Our engineering college runs a practical course in which student teams program a robot to find simulated gas leaks and close the valves. We need a small, round teaching robot with the task equipment already fitted.

1. Quantity: 300 a year.
2. Follow black lines 20 mm wide on a smooth indoor floor, with slopes up to 5 degrees, at 0.15 m/s or more.
3. Measure travel at each driven wheel in steps no longer than 6 mm.
4. Carry three 10 mm ferrite cube magnets, about 5 g each (allow 25 g in all), and release them one at a time on command.
5. Each magnet must land at least 50 mm outside the round chassis, in a valve box up to 70 mm high.
6. Read the colour of lamps overhead, and of panels beside the track 70 to 120 mm above the floor.
7. Measure distance to obstacles from 150 to 700 mm away, over a 160-degree arc ahead. Also notice walls or hands close by on all sides.
8. Show live readings on the robot. Connect to our PCs by their nine-pin serial cables, whose locking screws are 25 mm apart.
9. Run for 2 hours on a charge at 9.6 V nominal, which suits our spare packs and chargers.
10. Stay within 280 mm long, 250 mm wide and 190 mm high in every working position, and weigh no more than 1.7 kg.
11. Withstand being set down hard by students: 5 g, vertically.
12. A teacher must be able to change a drive motor without disturbing the electronics, and to lift the task equipment off in one piece.
13. Cost: no more than €160 for parts and assembly.

**Design reasoning**

**1. Loads from the brief**

I size at the mass limit of 1.7 kg, or 16.7 N.
- On a 5-degree slope, with 3% rolling resistance, the drive needs 16.7 × (0.087 + 0.03) = 2.0 N. That is 0.025 N m at each 51 mm wheel.
- With about a quarter of the weight on the castor and some bias to one side, a wheel carries up to 8 N. At 5 g that is 40 N. The castor sees about 21 N.

**2. Two wheels behind, one ball in front**

Four driven wheels would scrub in turns and need two more gearmotors, which the price doesn't allow. I use two wheels 151 mm apart and a 12 mm ball castor 117 mm ahead of the axle.

The gearmotors lie end to end on one axle line. Each is rated 12 V and 120 rpm. On the 9.4 V left after the bridge they run at 94 rpm free. At a cautious 75 rpm the robot covers π × 51 × 75/60 = 200 mm/s. The rated 0.2 N m is eight times the slope's demand. The price of this layout is only 2 mm between the facing motor terminals, where a bent terminal or a stray strand could bridge them. A 0.5 mm sheet of FR4, held on the rod that ties the motor brackets, therefore stands between them.

**3. A drive that drops out**

Each gearhead is screwed to a bent 1.5 mm steel bracket, and a hexagon brass rod ties the two brackets together. Four M3 screws from below enter clinch nuts in the base plate, so the whole drive comes out with the boards in place. Screwing the motors from above would mean unstacking everything.

A stainless disc with 30 slots turns with each wheel through an optical fork: π × 51/30 = 5.3 mm a pulse. Twenty-four slots would give 6.7 mm and miss the target.

**4. Where the magnets fall**

A 135 mm disc pushes the magnets over a fixed floor to one hole. Placed over the robot's middle, it would cover the display and drop magnets inside the chassis. It stands outboard. I compare three places, each with the disc's axis 109 mm from the centre.
- Straight behind, it would reach 108.8 + 67.5 = 176 mm back. With the colour sensor swung out 105 mm ahead, that makes 281 mm, over the limit.
- Straight to the side, the width would be 83 + 176 = 259 mm, also over.
- At 45 degrees, over the right rear quarter, the robot is 253 mm long with the sensor out, and 224 mm wide.

The middle of the chute's mouth lies 148 mm from the centre, 65 mm outside the 166 mm chassis, and the near side of its bore 54 mm outside. Its lowest edge is 91 mm up, and the outrigger's lowest part beyond the chassis, its plate, is 78 mm up, so a 70 mm box passes beneath.

The 240 g battery hangs 50.5 mm ahead of the axle, and the loaded dispenser, about 220 g, sits 33 mm behind it. The battery's moment is the larger (12,100 against 7,300 g mm), so the nose stays down.

**5. One magnet at a time from a half-turn servo**

The three pockets are 67 degrees apart. They meet the hole at 48, −19 and −86 degrees, all within the servo's ±90. At centre the nearest pocket is 19 degrees from the hole, so nothing falls while the servo is centred.

Sliding three magnets takes about 0.015 × 9.81 × 0.4 × 0.049 = 0.003 N m. A micro servo has that torque, but the disc hangs on the output shaft and runs only 0.8 mm above the floor at a 67 mm radius. I therefore take a standard servo for its larger output bearing.

The disc is routed foam. A printed PA12 hub spreads the drive into it and snaps onto the horn. One horn arm is cropped, so the disc fits one way only. The brackets around the magnets are aluminium, and the floor is ABS with stainless screws.

**6. Looking up, sideways and ahead**

One colour board on a swinging mast replaces two fixed ones. The mast swings from upright to level, and the sensor then looks to the right front from 93 mm up. The mast's 12 g, taken at its full 82 mm reach, needs 0.01 N m; the micro servo is rated 0.05.

The 100 to 800 mm range sensor turns ±90 degrees on a second micro servo. An upright mast shades its view to the right from about 50 degrees onward. The controller's program must therefore lower the mast before it turns the range sensor to that side.

Eight infrared pairs round the main board's edge watch close by. Three lamp and phototransistor pairs, 18 mm apart, read the line. A 20 mm line is wider than that spacing, so one pair always sees it near the middle.

**7. The stack**

From below:
- base plate, 1.5 mm steel, underside at 41 mm
- main board, with its sockets reaching down through the plate's windows
- upper board and two-line display, 12 mm above the main board
- clear 4 mm acrylic deck, top at 78 mm, through which the display is read, except where the mast's cradle and some leads cover part of it

The deck rests on nine posts and is screwed to eight. The ninth lies under the range sensor's servo, so the deck lifts off with its equipment in place.

**8. Processes for 300 a year**

A moulded body would need large tools for few robots. The price aim settles it:
- Plates and brackets are laser-cut, and bent where needed. Inside radii equal the sheet thickness, and holes close to a bend are drilled after bending.
- Base plate, nose plate and motor brackets are steel DC01, powder coated. Outrigger, mast and servo cradles are aluminium 5052-H32.
- Only the PA6 hubs and rubber tyres, 660 of each a year with those of the spare drives, get moulds. The hub takes 1 degree of draft, and two slides form its V groove.
- The tie rod is sawn and tapped, and its FR4 sheet is routed like the circuit boards. The four servo pillars are turned.
- Motors, plastic-geared servos, sensors, connectors and posts are bought.

**9. Power and leads**

Eight AA NiMH cells give 9.6 V and 2.1 Ah, so two hours allow 1.05 A on average. Logic takes 0.7 × 5/(0.8 × 9.6) = 0.46 A and the motors about 0.2 A each. That leaves roughly 0.2 A for the servos.

Motor, encoder, battery and line leads plug in under the main board. The sockets have four, five and six ways, so no plug fits a neighbour of another kind. Leads from the nose end of the deck are tied to it, then go down through its rear slot to polarised headers. Each moving sensor's lead has a loop at its joint.

**Assembly**

1. Press the clinch nuts into the base plate. Lock its seven screws upright with threaded spacers, fit the nose posts and strap on the battery.
2. Lay the main board over the screws and turn the deck posts down on them.
3. Build the drive: brackets, motors, rod with its FR4 sheet, wheels, then the forks.
4. Build the nose plate with castor and line board. Screw drive and nose on from below, and plug in their leads and the battery's.
5. Fit upper board and display.
6. Build the sensors and outrigger on the deck, with servos centred before their horns go on. Screw the deck down and plug in.
7. Add the dispenser's channel, floor, horn, disc and magnets.

**Service**

- Motor: unplug the leads, undo four screws from below and fit the spare drive. To put a new motor into the old drive, take off the encoder board and the wheel to reach the motor's screws. Undo the tie rod on that side too, because the other motor leaves no room to draw the shaft out of its bracket.
- Deck: unplug five leads, undo eight screws. One sits under the disc and needs an angled key.
- Battery: unplug its lead and open the strap.

**Check against the brief**

1. 300 a year: met by the processes chosen.
2. Line and speed: 200 mm/s, met; line reading to be tested.
3. Travel step: 5.3 mm, met.
4. Magnets: three pockets, released singly by geometry; to be tested.
5. Drop: at least 53 mm outside the chassis, above a 70 mm box; met.
6. Colour: overhead and right front reached, sensor at 93 mm for panels; reading to be tested. For a panel on the left the robot must turn round; whether the course leaves room for that has to be asked.
7. Range: 100 to 800 mm over 180 degrees, met only with the mast lowered for the right side. Close sensing to be tested.
8. Serial socket: nine-pin, with locking posts 25 mm apart, met. Display: only partly met, because the mast's cradle and the leads that cross the deck hide some characters when seen from above. The controller must write its readings only in the characters that stay clear; which these are has to be checked on a built deck with its leads tied.
9. Two hours: not shown. The budget closes only if the servos average no more than 0.2 A and the pack gives its full 2.1 Ah. The current has to be measured on a course before release; if it is higher, the pack needs cells of more capacity. Voltage: 9.6 V, met; whether your spare packs and chargers suit the bay and the four-way plug has to be asked.
10. Size: 253 × 224 × 170 mm over all positions, met. Mass: estimated at 1.33 kg, and perhaps 1.5 kg once every small part is counted; met either way.
11. 5 g: motor bracket, nose plate and outrigger angle stay below yield. The bracket's wall sees at most 40 × 22/(24.5 × 1.5²/6) = 96 MPa and the nose plate 21 × 34/4/(11 × 1.5²/6) = 43 MPa, against 140 MPa for DC01. The angle sees 11 × 32/(26 × 2²/6) = 20 MPa, against 160 MPa for 5052-H32. The rest of the load path, such as motor shafts, hubs, deck and servos, is to be tested.
12. Service: met for the boards in the body, which stay in place; a motor change does mean unscrewing that wheel's small encoder board. To avoid that, I supply one ready-built spare drive with every ten robots, to swap in whole. It costs two more motors, wheels and encoders, a tenth of which falls on each robot. The task equipment comes off in one piece with the deck, after five plugs and eight screws: met.
13. Cost: not costed. Flat sheet parts, two small moulds and hobby servos serve it. Parts and assembly hours, with a tenth of a spare drive, have to be added up against the €160 before the moulds are ordered.

Weak spots I accept: 7 mm of ground clearance under the motor brackets and 3 mm under the castor's cup, plain bearings in the micro servos, plastic gears in all three servos, and no seals.

To the buyer: the model that follows shows one robot, without its program or the spare drive. I won't release the robot until its readings can be seen, its two-hour run is shown by measurement, its cost is shown to be within the €160 and the first spare drives are ready.

design.py (build123d, millimetres) builds the pieces and their assembly, and ends with product, the parts list, where each made piece names the folder of its shop programs. Its other words: bodies: what moves as one, the first standing still; joins: how the copies of a body hold; joints: a tree, each at 0 in the pose drawn; after: joints that move first; loose: taken away before the rest moves; rolls: how it runs on the floor; cables: drawn only; order: each copy with the way it comes from, and how far; show: about six seconds of the product at work; along: threaded on before the wire is fixed; yearly: how many are made in a year; spec: the ratings, loads, sizes and flows of such a product; drives: what moves each axis; tools: tool points with their payload. Part 1 of 3:

FILE: design.py
"""Teaching robot with a magnet dispenser, a colour sensor mast and a panning range sensor. The nose points to -y."""
import math

from build123d import *


UP = (Align.CENTER, Align.CENTER, Align.MIN)
DOWN = (Align.CENTER, Align.CENTER, Align.MAX)
FLIP, FLIP_X = Rot(0, 180, 0), Rot(180, 0, 0)
SIDES = (1, -1)  # left, right


def polar(r, angle):
    return r * math.cos(math.radians(angle)), r * math.sin(math.radians(angle))


def paired(*points):
    """Each point and its mirror image in the robot's middle plane."""
    return [(side * x, y) for x, y in points for side in SIDES]


def grid(columns, rows, dx, dy):
    return [((i - (columns - 1) / 2) * dx, (k - (rows - 1) / 2) * dy) for i in range(columns) for k in range(rows)]


def seen_from(frame, x, y):
    """A point of the plan in a turned frame's coordinates."""
    p = (frame.inverse() * Pos(x, y)).position
    return p.X, p.Y


def plan(place):
    return place.position.X, place.position.Y


# ---- Stock and fasteners
STEEL_T = 1.5  # chassis sheet; every inside bend radius is one thickness
ALU_T = 1.2  # the light add-on brackets
PCB_T = 1.6
PITCH = 2.54  # pin headers
XH_PITCH = 2.5  # JST XH
PIN, PIN_HOLE, PIN_TAIL = 0.64, 1.0, 3.0  # square pin, its plated hole, its length below the seat
CONTACT = PIN - 0.04  # a plug's contact, sprung onto its pin
LEG, LEG_HOLE = 0.5, 0.9  # leads of lamps and sensors
CLEAR = {2: 2.4, 2.5: 2.9, 3: 3.4}  # ISO 273 medium
PCB_CLEAR = {2: 2.2, 2.5: 2.7, 3: 3.2}
THREAD_PITCH = {2: 0.4, 2.5: 0.45, 3: 0.5}
PAN_HEAD = {2: (4, 1.6), 2.2: (4.2, 1.83), 2.5: (5, 2.1), 3: (5.6, 2.4)}  # ISO 7045, ISO 7049
NUT = {2: (4, 1.6), 2.5: (5, 2), 3: (5.5, 2.4)}  # ISO 4032
SUNK_D = 6.72  # ISO 10642 M3 head
LOCK_NUT_H = 4  # ISO 10511 M3
WASHER_T, SMALL_WASHER_T = 0.5, 0.3  # ISO 7089 M3, M2
CLINCH_HOLE, CLINCH_SHANK, CLINCH_BODY = 4.2, 0.9, (6.3, 1.5)  # self-clinching nut M3
CUT_PLAY = 0.5  # of a laser-cut, coated hole round a bought part
TAPPING, PILOT, TAPPING_CLEAR = 2.2, 1.7, 2.4
PERF_PITCH, PERF_HOLE = 12.7, 4  # perforated brackets

# ---- The stack
BODY_D = 166  # base plate and deck
BASE_Z = 41
BASE_TOP = BASE_Z + STEEL_T
SPACER_L = 5
MAIN_D = 158
MAIN_Z = BASE_TOP + SPACER_L
MAIN_TOP = MAIN_Z + PCB_T
STACK_L = 12  # main board to upper board and display
UPPER_Z = MAIN_TOP + STACK_L
UPPER_TOP = UPPER_Z + PCB_T
POST_L = 25
DECK_Z, DECK_T = MAIN_TOP + POST_L, 4
DECK_TOP = DECK_Z + DECK_T
SIDE_POST, FLANK_POST, INNER_POST, FRONT_POST, REAR_POST = (70, 20), (68, -10), (54, -8), (31, -46), (0, 63)
THROUGH_POSTS = [*paired(SIDE_POST, FLANK_POST, FRONT_POST), REAR_POST]  # threaded spacers lock their screws upright in the base plate, as studs for the main board
INNER_POSTS = paired(INNER_POST)  # stand on the main board
RIG_POST, MAST_POST = (-SIDE_POST[0], SIDE_POST[1]), (-FRONT_POST[0], FRONT_POST[1])
PAN_POST = FRONT_POST  # lies under the pan servo: the deck only rests on it, and so lifts off with its add-ons in place
PLAIN_POSTS = [p for p in THROUGH_POSTS + INNER_POSTS if p not in (RIG_POST, MAST_POST, PAN_POST)]

# ---- Wheels and drive
WHEEL_D, WHEEL_W, TRACK = 51, 10, 151
AXLE_Y, AXLE_Z = 47, WHEEL_D / 2
RIM_D, RIM_T, WEB_T = 42, 2.5, 2.5
GROOVE_W, GROOVE_DEEP = 4, 1.2  # V groove for the tyre
TYRE_EDGE, TYRE_STRETCH = 1.5, 1
BOSS_D, BOSS_END = 11, -13.5  # from the wheel's middle plane; keeps the tyre 2 off the encoder board
LUG_D, LUG_R, LUG_HOLE_DEEP = 4.6, 6.5, 7.5  # take the encoder disc's screws
WEB_HOLES, WEB_HOLE_D, WEB_HOLE_R = 6, 4, 12.5
DIMPLES, DIMPLE_D, DIMPLE_R, DIMPLE_DEEP = 12, 3, 15.8, 1
BORE_MOUTH, BORE_DRAFT = 5.5, 0.6  # the D bore's drafted length ahead of its seat
HUB_SEAT, HUB_RECESS_D = 1.6, 6.4  # where the wheel screw's head bears
DRAFT = 1
CODE_D, CODE_T, CODE_SLOTS, CODE_ROOT_D, CODE_SLOT_W = 34, 0.5, 30, 25, 1.5
CODE_X = TRACK / 2 + BOSS_END - CODE_T / 2
MOTOR_X = 53  # gearhead's face
GEAR_W, GEAR_H, GEAR_L, GEAR_R = 32, 28, 24, 11
GEAR_DROP = 2  # gearhead's middle below the shaft
CAN_D, CAN_L, CAP_L = 27.5, 22, 3
CAN_NOTCH, CAN_NOTCH_ANGLE = (1, 2.5, 3), -110  # where the can is crimped over its cap
TAG_Y, TAG_L = 9, 3  # motor terminals
BUSH_D, BUSH_L = 10, 4
SHAFT_D, SHAFT_FLAT, SHAFT_L, FLAT_L, SHAFT_THREAD = 6, 5.5, 22, 15, 8  # 6 mm D shaft
SHAFT_END = MOTOR_X + SHAFT_L - TRACK / 2  # the floor of the hub's bore
FACE_HOLE, FACE_THREAD = (8, 7), 4.5  # gearhead's M3 holes
MOTOR_SCREWS = [(AXLE_Y + k * FACE_HOLE[0], AXLE_Z + k * FACE_HOLE[1]) for k in (1, -1)]  # two of the four, as (y, z)
WALL_FRONT, WALL_REAR, WALL_LOW, WALL_R = 27, 62, 7, 12  # motor bracket
FOOT_OUTLINE = [(43, 70.5), (35, 70.5), (35, 20), (49, 20)]  # reaches past the gearhead and the tie rod
FOOT_SCREWS = [(45.5, 24), (40, 66.5)]  # from below into the base plate's clinch nuts, so that the drive drops out as one
ROD_Y, ROD_Z, ROD_AF, ROD_THREAD, ROD_DRILL = 31, 11, 5.5, 8, 11
GUARD, GUARD_CORNER, GUARD_T = (25, 29), (-5, -4), 0.5  # insulating sheet on the rod, between the motors' facing terminals
FORK_L, FORK_W, FORK_H, FORK_GAP, FORK_FLOOR = 13, 6, 11, 5, 3.5  # ITR9608
FORK_PINS = grid(2, 2, 10, PITCH)  # cathode, anode, collector, emitter
FORK_Y = WALL_FRONT - 2 * STEEL_T  # the board's face on the bracket's ear
EAR_LOW, EAR_HIGH, EAR_X = 29.5, 37.5, 68  # carries the encoder board
CODE_BOARD_W, CODE_BOARD_LOW, CODE_BOARD_HIGH = 13.6, -10, 11.5
CODE_BOARD_SCREWS = grid(2, 1, 6, 0)
CODE_SCREW_UP = 8
CODE_WIRES = [(x, -7.5) for x, _ in grid(3, 1, PITCH, 0)]

# ---- Base plate, battery, nose
WAIST_X, WAIST_Y = 56, 24.5  # cut-outs for the wheels
WINDOW_AT, WINDOW = (42, 11.25), (20, 15.5)  # for the plugs under the main board
REAR_SOCKET_X, NOTCH_W, NOTCH_Y = 13, 17, 63.5
PACK_W, PACK_L, PACK_H, PACK_Y = 58, 51, 29, -3.5  # eight AA cells in two layers
STRAP_W, STRAP_T, STRAP_SLOT = 25, 1.2, 3
STRAP_LAP = 36  # its closed end, under the pack
NOSE_TOP = BASE_Z - POST_L
NOSE_Z = NOSE_TOP - STEEL_T
NOSE_SIDE = [(34, -34), (34, -61), (25, -77), (9, -85)]
NOSE_SPARE = (-16.5, -75)  # an empty hole beside the castor
NOSE_POSTS = paired((29, -39), (17, -67))
CASTOR_Y, CASTOR_BALL, CASTOR_CUP, CASTOR_FLANGE, CASTOR_T = -70, 12, 15, 27, 3
CASTOR_SCREWS = [polar(10.5, -90 + 120 * k) for k in range(3)]
LINE_W, LINE_L, LINE_Y, LINE_GAP = 48, 21.5, -45.25, 3
LINE_X = (-18, 0, 18)
LINE_LAMP_Y, LINE_EYE_Y, LINE_SOCKET_Y = -44.5, -51.5, -38
LINE_SCREWS = paired((20, -37.5), (9, -52))
LINE_WINDOW = 7.5  # width of the opening round each lamp

# ---- Boards
WHEEL_NOTCH = (67.5, 29)
SPARE_HOLES = paired((72, -17.5), (68, -26))  # in the main board, for further range sensors
STACK_AT, STACK_ROWS, SOCKET_H, BAR_H, PIN_UP = (56, 20), 14, 8.5, 2.5, 6
STACK_PINS = grid(2, STACK_ROWS, PITCH, PITCH)
UPPER_SIDE = [(62, -3.5), (62, 44), (50, 51.5), (18, 67.5)]
UPPER_POSTS = paired((46, 1), (42, 42))
POST_PASS_D = 8
SPARE_PADS = grid(31, 2, PITCH, PITCH)  # free solder holes along the upper board's front edge
LCD_W, LCD_H, LCD_Y = 80, 36, -23  # 1602 module
LCD_HOLES = grid(2, 2, 75, 31)
LCD_POSTS = [(x, y + LCD_Y) for x, y in LCD_HOLES]
LCD_BEZEL, LCD_VIEW, LCD_FRONT = (71.3, 24.3), (64.5, 16), 7.6
LCD_PINS, LCD_ROW = grid(16, 1, PITCH, 0), (12.95, -15.5)
LCD_SOCKET_AT = (LCD_ROW[0], LCD_ROW[1] + LCD_Y)
DRIVE_SOCKETS = paired((WINDOW_AT[0], 15))
BATTERY_SOCKET, LINE_SOCKET = paired((WINDOW_AT[0], 7.5))
BATTERY_WAYS, DRIVE_WAYS, LINE_WAYS = 4, 5, 6  # no plug fits its neighbour's socket
XH_W, XH_H, XH_FLOOR, XH_WALL, XH_PLUG_H = 5.8, 7, 1.5, 0.8, 7.5
LAMP_D, LAMP_FLANGE, LAMP_H = 5, 5.8, 8.6  # T-1 3/4 package
LAMP_PINS = grid(2, 1, PITCH, 0)
PROX_ANGLES, PROX_R, PROX_APART, PROX_UP = (4, 45, 90, 135, 176, 230, 270, 310), 69, 6.6, 3.5
PROX_EMITTERS, PROX_RECEIVERS = ([Rot(0, 0, a - 90) * Pos(side * PROX_APART / 2, PROX_R) for a in PROX_ANGLES] for side in (-1, 1))
SERIAL_AT = Rot(0, 0, 27) * Pos(0, 73)  # DE-9 socket, facing its +y
SERIAL_W, SERIAL_H, SERIAL_BACK, SERIAL_FACE, SERIAL_JACKS, SERIAL_D = 30.8, 12.5, -3.2, 6.4, 25, (16.3, 7.9, 6)
SERIAL_PINS = [*[(x, -1.42) for x, _ in grid(5, 1, 2.77, 0)], *[(x, 1.42) for x, _ in grid(4, 1, 2.77, 0)]]
SERIAL_PEGS = paired((SERIAL_JACKS / 2, 1.42))
TRIMMER_Y, TRIMMER_X = -49, (-10.5, 0, 10.5)  # two are set through the deck's slot; the first, under the mast's servo, with an offset driver through the open front
BAR_AT, BAR_SIZE, BAR_PINS = (-18, 37), (10.1, 25.4, 8), grid(2, 10, 7.62, PITCH)
SERVO_HEADERS = [(-29.5, 56), (17.5, 48), (33, 48)]  # dispenser, mast, pan
RANGE_HEADER, COLOUR_HEADER = (-33.5, 48), (28.5, 55)
SERVO_PINS, COLOUR_PINS = grid(3, 1, PITCH, 0), grid(6, 1, PITCH, 0)
RANGE_PINS = [pin for k, pin in enumerate(grid(4, 1, PITCH, 0)) if k != 2]  # a peg shuts the plug's third way, so that it fits no servo header
KK_W, KK_BASE, KK_WALL, KK_WALL_H, KK_PIN_UP = 5.8, 3.2, 1, 11.7, 7.5  # Molex KK 254 polarised header
KK_PLUG_H, KK_RIB, KK_PLAY = 12.8, 0.9, 0.1  # its crimp plug
DECK_SLOT = [(44, 43), (44, 55), (31, 68), (7, 68), (7, 58)]
TRIMMER_SLOT = (36, 7)
ACCESSORY_HOLES = paired((5, 37), (5, -12.5))  # in the deck, left empty
DECK_TIE, TIE_BRIDGE, TIE_SLOT, BUNDLE_H = (20, 8), 7, (3, 5), 3.4  # relieves the add-ons' plugs

# ---- Servos: case length, width, over the ears, ear thickness, ear holes along and across, hole,
# case above and below the ears, axis from the case's end, collar, collar height, gear cover, spline, teeth, spline height, screw
MICRO = dict(length=22.8, width=12.2, ears=32.3, ear_t=2.5, along=27.8, across=0, hole=2.3, up=6.8, down=15.9, axis=6.1, collar=11.6, collar_h=4, cover=5.6, spline=4.8, teeth=21, spline_h=3, screw=2)
STANDARD = dict(length=40.4, width=20, ears=54.5, ear_t=2.5, along=49.5, across=10, hole=4.4, up=10, down=26.7, axis=10.1, collar=13, collar_h=1.6, cover=10, spline=5.9, teeth=25, spline_h=3.8, screw=3)
LEAD_UP = 4  # lead above the case's bottom


def ear_holes(servo):
    return [(x + servo["axis"] - servo["length"] / 2, y) for x, y in grid(2, 2 if servo["across"] else 1, servo["along"], servo["across"])]


def spline_top(servo):
    return servo["up"] + servo["collar_h"] + servo["spline_h"]


ARM_REACH, ARM_HOLE, ARM_T, ARM_HUB, ARM_CAP = 14, 10.5, 1.5, 7.2, 1.2  # double-arm horn; two of its holes are opened for M2
ARM_TOP = spline_top(MICRO) + ARM_CAP
ARM_SCREWS = grid(1, 2, 0, 2 * ARM_HOLE)
HORN_PASS_D = 4.6  # room for the horn screw's head
CROSS_ARM, CROSS_T, CROSS_HUB, CROSS_CAP, CROSS_SEAT = (36, 7), 2, 9.5, 4, 1.1  # four-arm horn
# On the centred servo the horn is turned to the best of its four ways, which lie 3.6 degrees apart on 25 teeth; then one arm is cropped, which keys the disc.
CROSS_CROP = 11

# ---- Dispenser: x of its frame runs along the channel, y outward
RIG = Rot(0, 0, 45)
RIG_X, RIG_Y = seen_from(RIG, *RIG_POST)
PLATE_AT = RIG * Pos(RIG_X + PERF_PITCH, RIG_Y + PERF_PITCH, DECK_TOP)
ANGLE_AT = RIG * Pos(RIG_X + 2 * PERF_PITCH, RIG_Y, DECK_TOP + ALU_T)
ANGLE_W, ANGLE_REACH, ANGLE_H, ANGLE_TIP, ANGLE_SHOULDER = 38, 31.5, 18.7, (5, -6), 20
ANGLE_T = 2  # carries the whole dispenser over a kerb
ANGLE_ROWS = (6.2, 14)
ANGLE_BOLTS = [(0, 0), (0, PERF_PITCH)]
PERF_ROW = (-PERF_PITCH, 0, PERF_PITCH)
CHANNEL_T, CHANNEL_W, CHANNEL_H, CHANNEL_ENDS, CHANNEL_RISE = 1.5, 27, 14, (-39, 18), 5.4
DISC_SHIFT = 15  # disc's axis from the angle's middle
CHANNEL_AT = ANGLE_AT * Pos(DISC_SHIFT, ANGLE_REACH + CHANNEL_W / 2, CHANNEL_RISE)
CHANNEL_HOLES = [k * PERF_PITCH - DISC_SHIFT for k in range(-1, 3)]
CHANNEL_NUT_X = CHANNEL_HOLES[0::2]  # clinch nuts inside the flange
CHANNEL_ROW = ANGLE_ROWS[1] - CHANNEL_RISE
PILLAR_D, PILLAR_L, PILLAR_CHAMFER, PILLAR_THREAD, PILLAR_DRILL = 6, 27, 0.3, 8, 11
DISPENSER = CHANNEL_AT * Pos(0, 0, CHANNEL_T + PILLAR_L)
FLOOR_POST_L, FLOOR_STUD = 8, 8
DISC_D, DISC_T, FLOOR_T, FLOOR_GAP = 135, 10, 5, 0.8
FLOOR_AT = DISPENSER * Pos(0, 0, STANDARD["ear_t"] + FLOOR_POST_L)
DISC_AT = FLOOR_AT * Pos(0, 0, FLOOR_T + FLOOR_GAP)
DISC_HUB_D, DISC_HUB_T, DISC_HUB_LUG, GLUE_GAP = 52, 5, (12, 8), 0.1  # glued into the foam's underside and clocked by its lug
HORN_SOCKET = spline_top(STANDARD) + CROSS_CAP - (STANDARD["ear_t"] + FLOOR_POST_L + FLOOR_T + FLOOR_GAP)  # its depth in the hub
HORN_PLAY = 0.15
CATCH_L, CATCH_T, CATCH_H, CATCH_GAP = 12, 1.6, 3, 1  # two spring arms snap under the horn: about 5 N on and 12 N off
BARB, BARB_W, BARB_SLOPE = 0.5, 5, 30
FLOOR_SLOT, FLOOR_SLOT_X = (20, 14), -3  # room for the servo's collar and gear cover
MAGNET = 10  # ferrite: too weak to twist its neighbour against a pocket's wall, whichever way their poles lie
POCKET, POCKET_CORNER, POCKET_R, POCKET_STEP = 11.5, 1.5, 49, 67
POCKET_ANGLES = [166 + k * POCKET_STEP for k in (-1, 0, 1)]  # with the servo at its centre: the nearest pocket is 19 degrees from the hole
DROP, DROP_CORNER, DROP_ANGLE = (14.5, 16), 3.5, 147  # a magnet falls within 3 degrees of the hole's middle
CHUTE_D, CHUTE_WALL, CHUTE_L, CHUTE_LEAN, CHUTE_PLACE = 26, 1, 30, 20, polar(POCKET_R, 150)

# ---- Mast: x of its frame runs along the servo's axis
MAST_BASE = Rot(0, 0, -60) * Pos(32, -37, DECK_TOP)
CRADLE_T = 2  # thick enough to be tapped for the servo's screws
MAST_AXIS_UP = CRADLE_T + MICRO["width"] / 2
MAST_SERVO = MAST_BASE * Plane((0, 0, MAST_AXIS_UP), x_dir=(0, -1, 0), z_dir=(1, 0, 0)).location
SWING = MAST_SERVO * Rot(0, 0, 180)
CRADLE_FRONT, CRADLE_BACK = -2 * CRADLE_T, -MICRO["down"]
CRADLE_OUTLINE = [(CRADLE_FRONT, -30), (CRADLE_FRONT, 28), (CRADLE_BACK, 28), (CRADLE_BACK, -5), (-24, -12), (-24, -20.5), (-9, -32)]
CRADLE_HOLE, CRADLE_BOLT = (-18.5, -15.5), (-10, 24)
CLIP_Y, CLIP_W, CLIP_END, CLIP_HOLE, CLIP_PLAY = 3.5, 11, -7, -11.3, 0.4  # the tab over the servo
TAB_W, TAB_H, TAB_OUT = 5, 12, 0.3  # carry the servo's ears
MAST_W, MAST_T, HEAD_UP = 10, 2, 71
MAST_SLOT, MAST_SLOT_X = (9, 28), 15.8  # lets the mast's tail through the deck
HEAD_REACH, HEAD_SCREWS = 13.5, (6.1, 10.7)  # the mast's bent end under the colour board
HEAD_AT = MAST_BASE * Pos(ARM_TOP + MAST_T, 0, MAST_AXIS_UP + HEAD_UP)
COLOUR_W, COLOUR_L, COLOUR_GAP, COLOUR_SHIFT = 31, 22, 1, (-7.5, 7)
COLOUR_AT = HEAD_AT * Pos(*COLOUR_SHIFT, COLOUR_GAP)
COLOUR_LAMPS = grid(2, 2, 16.5, 15)
COLOUR_SCREWS = [(-back - COLOUR_SHIFT[0], -COLOUR_SHIFT[1]) for back in HEAD_SCREWS]
COLOUR_SOCKET, SH_SIZE = (0, 3), (8, 3, 4.2)  # JST SH, six ways
TIE_UP, TIE_W, TIE_T, TIE_HEAD, COLOUR_LEAD_D = 24, 2.5, 0.8, (3, 4, 4), 2

# ---- Range sensor pan
PAN_X, PAN_Y = 33.5, -45
PAN_BASE = Pos(PAN_X, PAN_Y, DECK_TOP)
PAN_ENDS, PAN_W, PAN_H, PAN_CORNER = (-12, 22.6), 15.5, 12, 5
PAN_HOLES, PAN_HOLE_UP = (-2.5, 6.5, 15.5), 7
PAN_SEAT, PAN_LEG_W, PAN_TAB_END = 18.2, 5.5, -4  # two legs of the rear flange are bent under the servo's ears, and leave the lead's end free
PAN_SERVO = PAN_BASE * Pos(0, 0, PAN_SEAT) * Rot(0, 0, 180)
PAN_SCREWS = [(-x, y) for x, y in ear_holes(MICRO)]
PAN_HEAD_AT = PAN_BASE * Pos(0, 0, PAN_SEAT + ARM_TOP)
HOLDER_FOOT, HOLDER_BACK, HOLDER_FACE, HOLDER_LOW, HOLDER_H = 28, 6, -9.5, 4.5, 14.7
RANGER_UP = 7.7  # its lead passes over the servo's case
RANGER_BODY, RANGER_NOSE, RANGER_EARS, RANGER_HOLES, RANGER_EAR_T = (29.5, 13, 7.2), (29.5, 8.4, 13.5), 44.5, 37, 1.5  # Sharp GP2Y0A21
RANGER_PLUG = (10, 5.5, 4.8)
RANGER_AT = PAN_HEAD_AT * Pos(0, HOLDER_FACE, RANGER_UP) * Rot(90, 0, 0)


# ---------------------------------------------------------------- shared features
def bend(centre, first, second, width, t):
    """A quarter bend of sheet t, with inside radius t, between two radial directions."""
    with BuildPart() as corner:
        with BuildSketch(Plane(centre, x_dir=first, z_dir=Vector(first).cross(Vector(second)))):
            Circle(2 * t)
            Circle(t, mode=Mode.SUBTRACT)
            Rectangle(2 * t, 2 * t, align=Align.MIN, mode=Mode.INTERSECT)
        extrude(amount=width / 2, both=True)
    return corner.part


def symmetric(half):
    """An outline from its left half."""
    return [*half, *[(-x, y) for x, y in reversed(half)]]


def pin_holes(places, pins):
    return [plan(place * Pos(*pin)) for place in places for pin in pins]


def xh_pins(ways):
    return grid(ways, 1, XH_PITCH, 0)


def spline_outline(servo):
    n = 2 * servo["teeth"]
    return [polar(servo["spline"] / 2 - 0.25 * (k % 2), 360 * k / n) for k in range(n)]


# ---------------------------------------------------------------- chassis
def make_base_plate():
    with BuildPart() as plate:
        with BuildSketch() as outline:
            Circle(BODY_D / 2)
            with Locations(*paired((WAIST_X + BODY_D / 4, WAIST_Y + BODY_D / 4))):
                Rectangle(BODY_D / 2, BODY_D / 2, mode=Mode.SUBTRACT)
            with Locations(*paired((REAR_SOCKET_X, NOTCH_Y + BODY_D / 4))):
                Rectangle(NOTCH_W, BODY_D / 2, mode=Mode.SUBTRACT)
            fillet([v for v in outline.vertices() if v.Y > 1], 1.5)
            with Locations(*paired(WINDOW_AT)):
                RectangleRounded(*WINDOW, 1.5, mode=Mode.SUBTRACT)
            with Locations((0, PACK_Y)), GridLocations(0, PACK_L + STRAP_SLOT, 1, 2):
                SlotOverall(STRAP_W + 2 * STRAP_SLOT, STRAP_SLOT, mode=Mode.SUBTRACT)
        extrude(amount=STEEL_T)
        with Locations(*THROUGH_POSTS, *NOSE_POSTS):
            Hole(CLEAR[3] / 2)
        with Locations(*paired(*FOOT_SCREWS)):
            Hole(CLINCH_HOLE / 2)
    return plate.part


def make_left_bracket():
    """Stands where it is fitted: wall for the gearhead, foot under the base plate, ear for the encoder board."""
    t, outer = STEEL_T, MOTOR_X + STEEL_T
    length, middle = WALL_REAR - WALL_FRONT, (WALL_REAR + WALL_FRONT) / 2
    with BuildPart() as bracket:
        with BuildSketch(Plane.YZ.offset(MOTOR_X)) as wall:
            with Locations((WALL_FRONT, WALL_LOW)):
                Rectangle(length, BASE_Z - 2 * t - WALL_LOW, align=Align.MIN)
            fillet(wall.vertices().group_by(Axis.Y)[0].sort_by(Axis.X)[-1], WALL_R)
            fillet(wall.vertices().group_by(Axis.X)[0].sort_by(Axis.Y)[0], 3)
            with Locations((AXLE_Y, AXLE_Z)):
                Circle((BUSH_D + CUT_PLAY) / 2, mode=Mode.SUBTRACT)  # pilots the gearhead
            with Locations(*MOTOR_SCREWS, (ROD_Y, ROD_Z)):
                Circle(CLEAR[3] / 2, mode=Mode.SUBTRACT)
        extrude(amount=t)
        add(bend((MOTOR_X - t, middle, BASE_Z - 2 * t), (1, 0, 0), (0, 0, 1), length, t))
        with BuildSketch(Plane.XY.offset(BASE_Z - t)) as foot:
            Polygon((MOTOR_X - t, WALL_FRONT), (MOTOR_X - t, WALL_REAR), *FOOT_OUTLINE, align=None)
            fillet([v for v in foot.vertices() if v.X < MOTOR_X - 2 * t], 2)
            with Locations(*FOOT_SCREWS):
                Circle(CLEAR[3] / 2, mode=Mode.SUBTRACT)
        extrude(amount=t)
        add(bend((outer + t, WALL_FRONT, (EAR_LOW + EAR_HIGH) / 2), (-1, 0, 0), (0, -1, 0), EAR_HIGH - EAR_LOW, t))
        with BuildSketch(Plane.XZ.offset(-FORK_Y - t)) as ear:
            with Locations((outer + t, EAR_LOW)):
                Rectangle(EAR_X - outer - t, EAR_HIGH - EAR_LOW, align=Align.MIN)
            fillet(ear.vertices().group_by(Axis.X)[-1], 1)
            with Locations((CODE_X, AXLE_Z + CODE_SCREW_UP)), Locations(*CODE_BOARD_SCREWS):
                Circle(2 / 2, mode=Mode.SUBTRACT)  # M2
        extrude(amount=t)
    return bracket.part


def make_right_bracket():
    with BuildPart() as bracket:
        add(make_left_bracket())
        mirror(about=Plane.YZ, mode=Mode.REPLACE)
    return bracket.part


def tapped_end(thread, drill):
    """What an M3 blind hole takes out, down from z = 0: thread, tap drill and its point."""
    with BuildPart() as hole:
        with BuildSketch(Plane.XZ):
            Polygon((0, 0), (0, -drill - 1.25 / math.tan(math.radians(59))), (1.25, -drill), (1.25, -thread), (1.5, -thread), (1.5, 0), align=None)
        revolve(axis=Axis.Z)
    return hole.part


def make_tie_rod():
    with BuildPart() as rod:
        with BuildSketch():
            RegularPolygon(ROD_AF / 2, 6, major_radius=False)
        extrude(amount=MOTOR_X, both=True)
        with Locations(Pos(0, 0, MOTOR_X), FLIP * Pos(0, 0, MOTOR_X)):
            add(tapped_end(ROD_THREAD, ROD_DRILL), mode=Mode.SUBTRACT)
    return rod.part


def make_terminal_guard():
    """Lies in the tie rod's frame; the rod's flats keep it upright."""
    with BuildPart() as guard:
        with BuildSketch():
            with Locations(GUARD_CORNER):
                Rectangle(*GUARD, align=Align.MIN)
            RegularPolygon(ROD_AF / 2, 6, major_radius=False, mode=Mode.SUBTRACT)
        extrude(amount=GUARD_T / 2, both=True)
    return guard.part


def make_nose_plate():
    with BuildPart() as plate:
        with BuildSketch() as outline:
            Polygon(*symmetric(NOSE_SIDE)[::-1], align=None)
            fillet(outline.vertices().group_by(Axis.Y)[-1], 3)
            fillet([v for v in outline.vertices() if v.Y < NOSE_SIDE[1][1] + 1], 16)
        extrude(amount=STEEL_T)
        with BuildSketch():
            with Locations((0, LINE_LAMP_Y)):
                RectangleRounded(LINE_X[-1] - LINE_X[0] + LINE_WINDOW, LINE_WINDOW, 1.5)
            with Locations(*[(x, (LINE_LAMP_Y + LINE_EYE_Y) / 2) for x in LINE_X]):
                RectangleRounded(LINE_WINDOW, LINE_LAMP_Y - LINE_EYE_Y + LINE_WINDOW, 1.5)
        extrude(amount=STEEL_T, mode=Mode.SUBTRACT)
        with Locations(*NOSE_POSTS):
            Hole(CLEAR[3] / 2)
        with Locations(NOSE_SPARE, *LINE_SCREWS, *[(x, y + CASTOR_Y) for x, y in CASTOR_SCREWS]):
            Hole(CLEAR[2.5] / 2)
        with Locations((0, CASTOR_Y)):
            Hole((CASTOR_CUP + CUT_PLAY) / 2)
    return plate.part


def make_deck():
    with BuildPart() as deck:
        with BuildSketch():
            Circle(BODY_D / 2)
        extrude(amount=DECK_T)
        with BuildSketch() as rear_slot:
            Polygon(*symmetric(DECK_SLOT), align=None)
            fillet(rear_slot.vertices(), 2)
        extrude(amount=DECK_T, mode=Mode.SUBTRACT)
        with BuildSketch():
            with Locations((0, TRIMMER_Y)):
                SlotOverall(*TRIMMER_SLOT)
            with Locations(Pos(0, 0, -DECK_TOP) * MAST_BASE * Pos(MAST_SLOT_X, 0)):
                RectangleRounded(*MAST_SLOT, 2)
            with Locations(DECK_TIE), GridLocations(TIE_BRIDGE + TIE_SLOT[0], 0, 2, 1):
                RectangleRounded(*TIE_SLOT, 1)
        extrude(amount=DECK_T, mode=Mode.SUBTRACT)
        with Locations(*THROUGH_POSTS, *INNER_POSTS, *pin_holes([ANGLE_AT], ANGLE_BOLTS), *pin_holes([MAST_BASE], [CRADLE_BOLT])):
            Hole(CLEAR[3] / 2)
        with Locations(*pin_holes([PAN_BASE], PAN_SCREWS), *ACCESSORY_HOLES):
            Hole(3 / 2)
    return deck.part


# ---------------------------------------------------------------- wheel
def hub_body():
    """The hub without its groove and holes; +z is outward."""
    half, lean = WHEEL_W / 2, math.tan(math.radians(DRAFT))
    floor, inside = half - WEB_T, RIM_D / 2 - RIM_T
    with BuildPart() as hub:
        with BuildSketch(Plane.XZ) as section:
            Polygon((0, BOSS_END), (BOSS_D / 2, BOSS_END), (BOSS_D / 2 + lean * (floor - BOSS_END), floor), (inside - lean * (floor + half), floor),
                    (inside, -half), (RIM_D / 2, -half), (RIM_D / 2, half), (0, half), align=None)
            fillet([v for v in section.vertices() if abs(v.Y - floor) < 0.1], WEB_T / 3)
        revolve(axis=Axis.Z)
        with BuildSketch(Plane.XY.offset(BOSS_END)):
            SlotCenterToCenter(2 * LUG_R, LUG_D)
        extrude(amount=floor - BOSS_END, taper=-DRAFT)
    return hub.part


def make_hub():
    half, floor = WHEEL_W / 2, WHEEL_W / 2 - WEB_T
    with BuildPart() as hub:
        add(hub_body())
        with BuildSketch(Plane.XZ):
            Polygon((RIM_D / 2, -GROOVE_W / 2), (RIM_D / 2, GROOVE_W / 2), (RIM_D / 2 - GROOVE_DEEP, 0), align=None)
        revolve(axis=Axis.Z, mode=Mode.SUBTRACT)
        with BuildSketch(Plane.XY.offset(BOSS_END + BORE_MOUTH)) as bore:  # D bore for a 6 mm motor shaft
            Circle(SHAFT_D / 2 + 0.02)
            with Locations((0, SHAFT_FLAT + 0.02)):
                Rectangle(2 * SHAFT_D, SHAFT_D, mode=Mode.SUBTRACT)
        extrude(amount=SHAFT_END - BOSS_END - BORE_MOUTH, mode=Mode.SUBTRACT)
        extrude(bore.sketch, amount=BORE_MOUTH, dir=(0, 0, -1), taper=-BORE_DRAFT, mode=Mode.SUBTRACT)
        with Locations((0, 0, BOSS_END)):
            Cone(SHAFT_D / 2 + 0.5, SHAFT_D / 2 - 0.7, 1.2, align=UP, mode=Mode.SUBTRACT)  # lead-in
        with Locations((0, 0, half)):
            CounterBoreHole(CLEAR[3] / 2, HUB_RECESS_D / 2, half - HUB_SEAT, half - SHAFT_END)
            with PolarLocations(WEB_HOLE_R, WEB_HOLES, 30):
                Hole(WEB_HOLE_D / 2, WEB_T)
        with Locations((0, 0, floor)), PolarLocations(DIMPLE_R, DIMPLES, 15):
            Cylinder(DIMPLE_D / 2, DIMPLE_DEEP, align=UP, mode=Mode.SUBTRACT)
        with Locations((0, 0, BOSS_END)), PolarLocations(LUG_R, 2):
            Cylinder(PILOT / 2, LUG_HOLE_DEEP, align=UP, mode=Mode.SUBTRACT)
    return hub.part


def make_tyre():
    inside, half = (RIM_D - TYRE_STRETCH) / 2, WHEEL_W / 2
    with BuildPart() as tyre:
        with BuildSketch(Plane.XZ) as section:
            Polygon((inside, -half), (WHEEL_D / 2, -half), (WHEEL_D / 2, half), (inside, half), (inside, GROOVE_W / 2 - 0.3),
                    (RIM_D / 2 - GROOVE_DEEP + 0.2, 0), (inside, 0.3 - GROOVE_W / 2), align=None)
            fillet(section.vertices().group_by(Axis.X)[-1], TYRE_EDGE)
        revolve(axis=Axis.Z)
    return tyre.part


def make_encoder_disc():
    with BuildPart() as disc:
        with BuildSketch():
            Circle(CODE_D / 2)
            with PolarLocations(CODE_D / 2, CODE_SLOTS):
                SlotOverall(CODE_D - CODE_ROOT_D, CODE_SLOT_W, mode=Mode.SUBTRACT)
            Circle(SHAFT_D / 2 + 0.1, mode=Mode.SUBTRACT)
            with PolarLocations(LUG_R, 2):
                Circle(TAPPING_CLEAR / 2, mode=Mode.SUBTRACT)
        extrude(amount=CODE_T)
    return disc.part


# ---------------------------------------------------------------- circuit boards, bare
def make_main_board():
    with BuildPart() as board:
        with BuildSketch() as outline:
            Circle(MAIN_D / 2)
            with Locations(*paired((WHEEL_NOTCH[0] + MAIN_D / 4, WHEEL_NOTCH[1] + MAIN_D / 4))):
                Rectangle(MAIN_D / 2, MAIN_D / 2, mode=Mode.SUBTRACT)
            fillet([v for v in outline.vertices() if abs(v.Y - WHEEL_NOTCH[1]) < 0.1], 1.5)
        extrude(amount=PCB_T)
        with Locations(*THROUGH_POSTS, *INNER_POSTS, *UPPER_POSTS, *SPARE_HOLES, *pin_holes([SERIAL_AT], SERIAL_PEGS)):
            Hole(PCB_CLEAR[3] / 2)
        with Locations(*LCD_POSTS):
            Hole(PCB_CLEAR[2.5] / 2)
        with Locations(*pin_holes([Pos(*p) for p in paired(STACK_AT)], STACK_PINS), *pin_holes([Pos(*LCD_SOCKET_AT)], LCD_PINS),
                       *pin_holes([Pos(*p) for p in DRIVE_SOCKETS], xh_pins(DRIVE_WAYS)), *pin_holes([Pos(*BATTERY_SOCKET)], xh_pins(BATTERY_WAYS)),
                       *pin_holes([Pos(*LINE_SOCKET)], xh_pins(LINE_WAYS)), *pin_holes([SERIAL_AT], SERIAL_PINS)):
            Hole(PIN_HOLE / 2)
        with Locations(*pin_holes(PROX_EMITTERS + PROX_RECEIVERS, LAMP_PINS)):
            Hole(LEG_HOLE / 2)
    return board.part


def make_upper_board():
    with BuildPart() as board:
        with BuildSketch() as outline:
            Polygon(*symmetric(UPPER_SIDE), align=None)
            fillet(outline.vertices(), 3)
            with Locations((0, REAR_POST[1] + POST_PASS_D / 2)):
                SlotOverall(2 * POST_PASS_D, POST_PASS_D, rotation=90, mode=Mode.SUBTRACT)
        extrude(amount=PCB_T)
        with Locations(*UPPER_POSTS):
            Hole(PCB_CLEAR[3] / 2)
        with Locations(*pin_holes([Pos(*p) for p in paired(STACK_AT)], STACK_PINS), *pin_holes([Pos(*p) for p in SERVO_HEADERS], SERVO_PINS),
                       *pin_holes([Pos(*RANGE_HEADER)], RANGE_PINS), *pin_holes([Pos(*COLOUR_HEADER)], COLOUR_PINS), *SPARE_PADS):
            Hole(PIN_HOLE / 2)
        with Locations(*pin_holes([Pos(*BAR_AT)], BAR_PINS)):
            Hole(LEG_HOLE / 2)
    return board.part


def make_line_board():
    """Its lamps stand on +z; it is fitted face down."""
    with BuildPart() as board:
        with BuildSketch():
            with Locations((0, LINE_Y)):
                RectangleRounded(LINE_W, LINE_L, 1.5)
        extrude(amount=PCB_T)
        with Locations(*LINE_SCREWS):
            Hole(PCB_CLEAR[2.5] / 2)
        with Locations(*pin_holes([Pos(x, y) for x in LINE_X for y in (LINE_LAMP_Y, LINE_EYE_Y)], LAMP_PINS)):
            Hole(LEG_HOLE / 2)
        with Locations(*pin_holes([Pos(0, LINE_SOCKET_Y)], xh_pins(LINE_WAYS))):
            Hole(PIN_HOLE / 2)
    return board.part


def make_encoder_board():
    with BuildPart() as board:
        with BuildSketch():
            with Locations((0, (CODE_BOARD_HIGH + CODE_BOARD_LOW) / 2)):
                RectangleRounded(CODE_BOARD_W, CODE_BOARD_HIGH - CODE_BOARD_LOW, 1)
        extrude(amount=PCB_T)
        with Locations((0, CODE_SCREW_UP)), Locations(*CODE_BOARD_SCREWS):
            Hole(PCB_CLEAR[2] / 2)
        with Locations(*FORK_PINS):
            Hole(0.4)
        with Locations(*CODE_WIRES):
            Hole(PIN_HOLE / 2)
    return board.part


def make_colour_board():
    with BuildPart() as board:
        with BuildSketch():
            RectangleRounded(COLOUR_W, COLOUR_L, 1)
        extrude(amount=PCB_T)
        with Locations(*COLOUR_SCREWS):
            Hole(PCB_CLEAR[2] / 2)
        with Locations(*pin_holes([Pos(*p) * Rot(0, 0, 90) for p in COLOUR_LAMPS], LAMP_PINS)):
            Hole(LEG_HOLE / 2)
    return board.part


# ---------------------------------------------------------------- dispenser
def make_outrigger_plate():
    with BuildPart() as plate:
        with BuildSketch():
            RectangleRounded(3 * PERF_PITCH, 3 * PERF_PITCH, 2)
            with GridLocations(PERF_PITCH, PERF_PITCH, 3, 3):
                Circle(PERF_HOLE / 2, mode=Mode.SUBTRACT)
        extrude(amount=ALU_T)
    return plate.part


def make_outrigger_angle():
    t, start = ANGLE_T, ANGLE_REACH - 2 * ANGLE_T
    with BuildPart() as angle:
        with BuildSketch() as foot:
            Polygon(*symmetric([ANGLE_TIP, (ANGLE_W / 2, ANGLE_SHOULDER), (ANGLE_W / 2, start)]), align=None)
            fillet([v for v in foot.vertices() if v.Y < start - 1], 3)
            with Locations(*ANGLE_BOLTS, *[(x, 2 * PERF_PITCH) for x in PERF_ROW]):
                Circle(PERF_HOLE / 2, mode=Mode.SUBTRACT)
        extrude(amount=t)
        add(bend((0, start, 2 * t), (0, 0, -1), (0, 1, 0), ANGLE_W, t))
        with BuildSketch(Plane.XZ.offset(-ANGLE_REACH)) as upright:
            with Locations((0, (ANGLE_H + 2 * t) / 2)):
                Rectangle(ANGLE_W, ANGLE_H - 2 * t)
            fillet(upright.vertices().group_by(Axis.Y)[-1], 2)
            with Locations(*[(x, z) for x in PERF_ROW for z in ANGLE_ROWS]):
                Circle(PERF_HOLE / 2, mode=Mode.SUBTRACT)
        extrude(amount=t)
    return angle.part


def channel(t, ends, width, *flanges):
    """A bent U along x, open to +z; each flange is its height and corner radius, the one at -y first."""
    length, middle = ends[1] - ends[0], sum(ends) / 2
    with BuildPart() as u:
        with BuildSketch():
            with Locations((middle, 0)):
                Rectangle(length, width - 4 * t)
        extrude(amount=t)
        for side, (height, corner) in zip(SIDES, flanges):
            add(bend((middle, -side * (width / 2 - 2 * t), 2 * t), (0, 0, -1), (0, -side, 0), length, t))
            with BuildSketch(Plane.XZ.offset(side * (width - t) / 2)) as flange:
                with Locations((middle, height / 2 + t)):
                    Rectangle(length, height - 2 * t)
                if corner:
                    fillet(flange.vertices().group_by(Axis.Y)[-1], corner)
            extrude(amount=t / 2, both=True)
    return u.part


def make_servo_channel():
    with BuildPart() as u:
        add(channel(CHANNEL_T, CHANNEL_ENDS, CHANNEL_W, (CHANNEL_H, 2), (CHANNEL_H, 2)))
        with Locations(*ear_holes(STANDARD)):
            Hole(CLEAR[3] / 2)
        for side in SIDES:
            with BuildSketch(Plane.XZ):
                for x in CHANNEL_HOLES:
                    with Locations((x, CHANNEL_ROW)):
                        Circle((CLINCH_HOLE if side > 0 and x in CHANNEL_NUT_X else PERF_HOLE) / 2)
            extrude(amount=side * CHANNEL_W, mode=Mode.SUBTRACT)
    return u.part


def make_pillar():
    with BuildPart() as pillar:
        Cylinder(PILLAR_D / 2, PILLAR_L, align=UP)
        chamfer(pillar.edges().filter_by(GeomType.CIRCLE), PILLAR_CHAMFER)
        with Locations(Pos(0, 0, PILLAR_L), FLIP):
            add(tapped_end(PILLAR_THREAD, PILLAR_DRILL), mode=Mode.SUBTRACT)
    return pillar.part


def make_disc_floor():
    with BuildPart() as floor:
        with BuildSketch():
            Circle(DISC_D / 2)
            with Locations((FLOOR_SLOT_X, 0)):
                SlotOverall(*FLOOR_SLOT, mode=Mode.SUBTRACT)
            with Locations(Rot(0, 0, DROP_ANGLE) * Pos(POCKET_R, 0)):
                RectangleRounded(*DROP, DROP_CORNER, mode=Mode.SUBTRACT)
        extrude(amount=FLOOR_T)
        with Locations((0, 0, FLOOR_T)), Locations(*ear_holes(STANDARD)):
            CounterSinkHole(CLEAR[3] / 2, SUNK_D / 2, counter_sink_angle=90)
    return floor.part


def disc_hub_outline(play=0):
    with BuildSketch() as outline:
        Circle(DISC_HUB_D / 2 + play)
        with Locations((DISC_HUB_D / 2, 0)):
            SlotOverall(*[size + 2 * play for size in DISC_HUB_LUG])
    return outline.sketch


def cross_outline(play=0):
    """The horn's four arms; the one at +x is cropped."""
    with BuildSketch() as arms:
        with PolarLocations(0, 2, angular_range=180):
            SlotOverall(*[size + 2 * play for size in CROSS_ARM])
        with Locations((CROSS_CROP + play, 0)):
            Rectangle(CROSS_ARM[0], CROSS_ARM[0], align=(Align.MIN, Align.CENTER), mode=Mode.SUBTRACT)
    return arms.sketch


def make_pocket_disc():
    with BuildPart() as disc:
        with BuildSketch():
            Circle(DISC_D / 2)
            with Locations(*[Rot(0, 0, a) * Pos(POCKET_R, 0) for a in POCKET_ANGLES]):
                RectangleRounded(POCKET, POCKET, POCKET_CORNER, mode=Mode.SUBTRACT)
        extrude(amount=DISC_T)
        extrude(disc_hub_outline(GLUE_GAP), amount=DISC_HUB_T, mode=Mode.SUBTRACT)
    return disc.part


def make_disc_hub():
    """Takes the horn from below, one way only, and spreads the servo's torque over the foam."""
    tip, ledge = CROSS_ARM[0] / 2, HORN_SOCKET - CROSS_T
    face, drop = tip + HORN_PLAY, math.tan(math.radians(BARB_SLOPE))
    with BuildPart() as catch:
        with Locations((-CATCH_L, face, 0)):
            Box(CATCH_L + BARB_W / 2, CATCH_T, CATCH_H, align=Align.MIN)
        with BuildSketch(Plane.YZ):
            Polygon((face, 0), (face, ledge + HORN_PLAY * drop), (tip - BARB, ledge - BARB * drop), align=None)
        extrude(amount=BARB_W / 2, both=True)
    with BuildPart() as hub:
        extrude(disc_hub_outline(), amount=DISC_HUB_T)
        extrude(cross_outline(HORN_PLAY), amount=HORN_SOCKET, mode=Mode.SUBTRACT)
        with BuildSketch():  # room for each catch to spring
            with PolarLocations(0, 2), Locations((-CATCH_L, face - CATCH_GAP)):
                Rectangle(CATCH_L + BARB_W / 2 + CATCH_GAP, CATCH_T + 2 * CATCH_GAP, align=Align.MIN)
        extrude(amount=DISC_HUB_T, mode=Mode.SUBTRACT)
        with PolarLocations(0, 2):
            add(catch.part)
    return hub.part


def make_chute():
    lean = math.radians(CHUTE_LEAN)
    with BuildPart() as chute:
        with BuildSketch(Plane.XY.offset(-CHUTE_L)):
            Circle(CHUTE_D / 2)
            Circle(CHUTE_D / 2 - CHUTE_WALL, mode=Mode.SUBTRACT)
        extrude(amount=2 * CHUTE_L)
        split(bisect_by=Plane((0, 0, 0), z_dir=(-math.sin(lean), 0, math.cos(lean))), keep=Keep.BOTTOM)
    return chute.part


# ---------------------------------------------------------------- mast and pan
def make_mast_cradle():
    t, top = CRADLE_T, CRADLE_T + MICRO["width"] + CLIP_PLAY
    with BuildPart() as cradle:
        with BuildSketch() as gusset:
            Polygon(*CRADLE_OUTLINE, align=None)
            fillet(gusset.vertices(), 1.5)
            with Locations(CRADLE_HOLE):
                Circle(PERF_HOLE / 2, mode=Mode.SUBTRACT)
            with Locations(CRADLE_BOLT, seen_from(MAST_BASE, *MAST_POST)):
                Circle(CLEAR[3] / 2, mode=Mode.SUBTRACT)
        extrude(amount=t)
        for x, _ in ear_holes(MICRO):
            middle = -x - math.copysign(TAB_OUT, x)
            add(bend((CRADLE_FRONT, middle, 2 * t), (0, 0, -1), (1, 0, 0), TAB_W, t))
            with BuildSketch(Plane.YZ) as tab:
                with Locations((middle, TAB_H / 2 + t)):
                    Rectangle(TAB_W, TAB_H - 2 * t)
                fillet(tab.vertices().group_by(Axis.Y)[-1], 1.5)
                with Locations((-x, MAST_AXIS_UP)):
                    Circle(2 / 2, mode=Mode.SUBTRACT)  # M2
            extrude(amount=-t)
        add(bend((CRADLE_BACK, CLIP_Y, 2 * t), (0, 0, -1), (-1, 0, 0), CLIP_W, t))
        with Locations((CRADLE_BACK - 1.5 * t, CLIP_Y, 2 * t)):
            Box(t, CLIP_W, top - 3 * t, align=UP)
        add(bend((CRADLE_BACK, CLIP_Y, top - t), (-1, 0, 0), (0, 0, 1), CLIP_W, t))
        with BuildSketch(Plane.XY.offset(top)) as clip:
            with Locations(((CRADLE_BACK + CLIP_END) / 2, CLIP_Y)):
                Rectangle(CLIP_END - CRADLE_BACK, CLIP_W)
            fillet(clip.vertices().group_by(Axis.X)[-1], 1.5)
            with Locations((CLIP_HOLE, CLIP_Y)):
                Circle(PERF_HOLE / 2, mode=Mode.SUBTRACT)
        extrude(amount=t)
    return cradle.part


def make_mast():
    """A strip along +y that lies on the horn, z = 0; its top is bent back over the servo and carries the colour board."""
    t, start = MAST_T, HEAD_UP - 2 * MAST_T
    with BuildPart() as mast:
        with BuildSketch() as strip:
            with Locations((0, (start - ARM_REACH) / 2)):
                Rectangle(MAST_W, start + ARM_REACH)
            fillet(strip.vertices().group_by(Axis.Y)[0], MAST_W / 2 - 0.5)
        extrude(amount=t)
        Hole(HORN_PASS_D / 2)
        with Locations(*ARM_SCREWS):
            Hole(2 / 2)  # M2
        add(bend((0, start, -t), (0, 0, 1), (0, 1, 0), MAST_W, t))
        with BuildSketch(Plane.XZ.offset(-HEAD_UP)) as shelf:
            with Locations((0, -HEAD_REACH / 2)):
                Rectangle(MAST_W, HEAD_REACH - 2 * t)
            fillet(shelf.vertices().group_by(Axis.Y)[0], 1.5)
            with Locations(*[(0, t - back) for back in HEAD_SCREWS]):
                Circle(2 / 2, mode=Mode.SUBTRACT)  # M2
        extrude(amount=t)
    return mast.part


def make_pan_cradle():
    t, start = ALU_T, PAN_W / 2 - 2 * ALU_T
    with BuildPart() as u:
        add(channel(t, PAN_ENDS, PAN_W, (PAN_H, PAN_CORNER), (PAN_H, 0)))
        for middle, screw in zip((PAN_ENDS[1] - PAN_LEG_W / 2, PAN_ENDS[0] + PAN_LEG_W / 2), PAN_SCREWS):
            with Locations((middle, (PAN_W - t) / 2, PAN_H)):
                Box(PAN_LEG_W, t, PAN_SEAT - 2 * t - PAN_H, align=UP)
            add(bend((middle, start, PAN_SEAT - 2 * t), (0, 1, 0), (0, 0, 1), PAN_LEG_W, t))
            with BuildSketch(Plane.XY.offset(PAN_SEAT)) as tab:
                with Locations((middle, (start + PAN_TAB_END) / 2)):
                    Rectangle(PAN_LEG_W, start - PAN_TAB_END)
                fillet(tab.vertices().group_by(Axis.Y)[0], 1.5)
                with Locations(screw):
                    Circle(PILOT / 2, mode=Mode.SUBTRACT)
            extrude(amount=-t)
        with Locations(*PAN_SCREWS):
            Hole(2 / 2, 2 * t)  # M2, for the screws from under the deck
        with BuildSketch(Plane.XZ):
            with Locations(*[(x, PAN_HOLE_UP) for x in PAN_HOLES]):
                Circle(PERF_HOLE / 2)
        extrude(amount=PAN_W, mode=Mode.SUBTRACT)
    return u.part


def make_ranger_holder():
    t, start = ALU_T, HOLDER_FACE + 2 * ALU_T
    with BuildPart() as holder:
        with BuildSketch() as foot:
            with Locations((0, (HOLDER_BACK + start) / 2)):
                Rectangle(HOLDER_FOOT, HOLDER_BACK - start)
            fillet(foot.vertices().group_by(Axis.Y)[-1], 2)
            Circle(HORN_PASS_D / 2, mode=Mode.SUBTRACT)
            with Locations(*[(y, x) for x, y in ARM_SCREWS]):
                Circle(CLEAR[2] / 2, mode=Mode.SUBTRACT)
        extrude(amount=t)
        add(bend((0, start, 2 * t), (0, 0, -1), (0, -1, 0), HOLDER_FOOT, t))
        with BuildSketch(Plane.XZ.offset(-HOLDER_FACE)) as face:
            shoulder = 2 * RANGER_UP - HOLDER_LOW
            Polygon(*symmetric([(HOLDER_FOOT / 2, 2 * t), (HOLDER_FOOT / 2, HOLDER_LOW), (RANGER_EARS / 2, HOLDER_LOW), (RANGER_EARS / 2, shoulder),
                                (RANGER_BODY[0] / 2, HOLDER_H)]), align=None)
            fillet([v for v in face.vertices() if abs(v.X) > HOLDER_FOOT / 2 + 0.1], 2)
            with Locations((0, RANGER_UP)), GridLocations(RANGER_HOLES, 0, 2, 1):
                Circle(CLEAR[3] / 2, mode=Mode.SUBTRACT)
        extrude(amount=-t)
    return holder.part


# ---------------------------------------------------------------- bought units
def make_gearhead():
    """The face lies on z = 0, the shaft points to +z, +y is up."""
    with BuildPart() as head:
        with BuildSketch():
            with Locations((0, -GEAR_DROP)):
                RectangleRounded(GEAR_W, GEAR_H, GEAR_R)
        extrude(amount=-GEAR_L)
        Cylinder(BUSH_D / 2, BUSH_L, align=UP)
        chamfer(head.edges().group_by(Axis.Z)[-1], 0.5)
        Hole(SHAFT_D / 2 + 0.03, 2 * BUSH_L)
        with GridLocations(2 * FACE_HOLE[0], 2 * FACE_HOLE[1], 2, 2):
            Hole(3 / 2, FACE_THREAD)
    return head.part


def make_motor_can():
    with BuildPart() as can:
        with Locations((0, -GEAR_DROP, -GEAR_L)):
            Cylinder(CAN_D / 2, CAN_L, align=DOWN)
        chamfer(can.edges().group_by(Axis.Z)[0], 0.4)
        with Locations((0, -GEAR_DROP, -GEAR_L - CAN_L)), PolarLocations((CAN_D - CAN_NOTCH[0]) / 2, 2, CAN_NOTCH_ANGLE):
            Box(*CAN_NOTCH, align=UP, mode=Mode.SUBTRACT)
    return can.part


def make_motor_cap():
    end = -GEAR_L - CAN_L
    with BuildPart() as cap:
        with Locations((0, -GEAR_DROP, end)):
            Cylinder(CAN_D / 2 - 0.5, CAP_L, align=DOWN)
        fillet(cap.edges().group_by(Axis.Z)[0], 1)
        with Locations((0, -GEAR_DROP, end - CAP_L)):
            Cylinder(4, 2.5, align=DOWN)  # rear bearing
            with GridLocations(0, 2 * TAG_Y, 1, 2):
                Box(2.8, 0.5, TAG_L, align=DOWN)  # terminals
    return cap.part

def make_motor_shaft():
    with BuildPart() as shaft:
        with Locations((0, 0, SHAFT_L)):
            Cylinder(SHAFT_D / 2, SHAFT_L + 2 * BUSH_L - 0.1, align=DOWN)
        chamfer(shaft.edges().group_by(Axis.Z)[-1], 0.4)
        with Locations((0, SHAFT_FLAT, SHAFT_L)):
            Box(SHAFT_D, SHAFT_D, FLAT_L, align=DOWN, mode=Mode.SUBTRACT)
        with Locations((0, 0, SHAFT_L)):
            Hole(3 / 2, SHAFT_THREAD)
    return shaft.part


def make_castor_cup():
    """The flange's underside lies on z = 0."""
    middle = CASTOR_BALL / 2 - NOSE_TOP
    with BuildPart() as cup:
        Cylinder(CASTOR_FLANGE / 2, CASTOR_T, align=UP)
        chamfer(cup.edges().group_by(Axis.Z)[-1], 0.5)
        Cylinder(CASTOR_CUP / 2, 3 - middle, align=DOWN)
        chamfer(cup.edges().group_by(Axis.Z)[0], 1)
        with Locations((0, 0, middle)):
            Sphere(CASTOR_BALL / 2 + 0.05, mode=Mode.SUBTRACT)
        with Locations((0, 0, CASTOR_T)):
            Hole(2.5, CASTOR_T + 2)
            with Locations(*CASTOR_SCREWS):
                Hole(PCB_CLEAR[2.5] / 2, CASTOR_T)
    return cup.part


def make_castor_ball():
    with BuildPart() as ball:
        Sphere(CASTOR_BALL / 2)
    return ball.part


def make_battery():
    with BuildPart() as pack:
        Box(PACK_W, PACK_L, PACK_H, align=DOWN)
        fillet(pack.edges().filter_by(Axis.Y), PACK_H / 4 - 0.25)
    return pack.part


def make_strap():
    with BuildPart() as strap:
        with BuildSketch(Plane.YZ):
            with Locations((0, (STEEL_T - PACK_H) / 2)):
                RectangleRounded(PACK_L + 2 * STRAP_T, PACK_H + STEEL_T + 2 * STRAP_T, STRAP_T)
                Rectangle(PACK_L, PACK_H + STEEL_T, mode=Mode.SUBTRACT)
            with Locations((0, -PACK_H - 1.5 * STRAP_T)):
                Rectangle(STRAP_LAP, STRAP_T)
        extrude(amount=STRAP_W / 2, both=True)
    return strap.part


def make_servo_case(servo):
    """The ears' underside lies on z = 0, the output on the z axis; the lead leaves at +x."""
    middle, top = servo["axis"] - servo["length"] / 2, servo["up"] + servo["collar_h"]
    with BuildPart() as case:
        with BuildSketch(Plane.XY.offset(-servo["down"])):
            with Locations((middle, 0)):
                RectangleRounded(servo["length"], servo["width"], 0.8)
        extrude(amount=servo["up"] + servo["down"])
        for z in (servo["ear_t"] + 1, LEAD_UP + 1.5 - servo["down"]):  # seams of lid and floor
            with BuildSketch(Plane.XY.offset(z)):
                with Locations((middle, 0)):
                    Rectangle(servo["length"] + 1, servo["width"] + 1)
                    RectangleRounded(servo["length"] - 0.5, servo["width"] - 0.5, 0.6, mode=Mode.SUBTRACT)
            extrude(amount=0.25, mode=Mode.SUBTRACT)
        with BuildSketch():
            with Locations((middle, 0)):
                RectangleRounded(servo["ears"], servo["width"], 1)
            with Locations(*ear_holes(servo)):
                Circle(servo["hole"] / 2, mode=Mode.SUBTRACT)
        extrude(amount=servo["ear_t"])
        with BuildSketch(Plane.XY.offset(servo["up"])):
            Circle(servo["collar"] / 2)
            with Locations((-servo["collar"] / 2 - 0.5, 0)):
                Circle(servo["cover"] / 2)
        extrude(amount=servo["collar_h"])
        with Locations((0, 0, top)):
            Hole(servo["spline"] / 2 + 0.05, 5)
    return case.part


def make_servo_output(servo):
    collar = servo["up"] + servo["collar_h"]
    with BuildPart() as output:
        with Locations((0, 0, collar)):
            Cylinder(servo["spline"] / 2, 4.95, align=DOWN)
        with BuildSketch(Plane.XY.offset(collar)):
            Polygon(*spline_outline(servo), align=None)
        extrude(amount=servo["spline_h"])
        with Locations((0, 0, spline_top(servo))):
            Hole(servo["screw"] / 2, 6)
    return output.part


def make_arm_horn():
    low = spline_top(MICRO) - MICRO["spline_h"] + 0.5
    with BuildPart() as horn:
        with Locations((0, 0, low)):
            Cylinder(ARM_HUB / 2, ARM_TOP - low, align=UP)
        with BuildSketch(Plane.XY.offset(ARM_TOP)) as arms:
            Polygon(*symmetric([(2.2, -ARM_REACH), (3, 0), (2.2, ARM_REACH)]), align=None)
            fillet([v for v in arms.vertices() if abs(v.Y) > 1], 2)
            with Locations(*ARM_SCREWS):
                Circle(PCB_CLEAR[2] / 2, mode=Mode.SUBTRACT)
        extrude(amount=-ARM_T)
        with BuildSketch(Plane.XY.offset(low)):
            Polygon(*spline_outline(MICRO), align=None)
        extrude(amount=spline_top(MICRO) - low, mode=Mode.SUBTRACT)
        Hole(PCB_CLEAR[2] / 2)
    return horn.part


def make_cross_horn():
    low, top = spline_top(STANDARD) - STANDARD["spline_h"] + 0.5, spline_top(STANDARD) + CROSS_CAP
    with BuildPart() as horn:
        extrude(Plane.XY.offset(top) * cross_outline(), amount=-CROSS_T)
        chamfer(horn.edges().group_by(Axis.Z)[-1], 0.3)  # leads into the disc's hub
        with Locations((0, 0, low)):
            Cylinder(CROSS_HUB / 2, top - CROSS_T - low, align=UP)
        with Locations((0, 0, top)):
            CounterBoreHole(PCB_CLEAR[3] / 2, 3, CROSS_CAP - CROSS_SEAT)
        with BuildSketch(Plane.XY.offset(low)):
            Polygon(*spline_outline(STANDARD), align=None)
        extrude(amount=spline_top(STANDARD) - low, mode=Mode.SUBTRACT)
    return horn.part


def make_magnet():
    with BuildPart() as magnet:
        Box(MAGNET, MAGNET, MAGNET, align=UP)
        chamfer(magnet.edges(), 0.2)
    return magnet.part
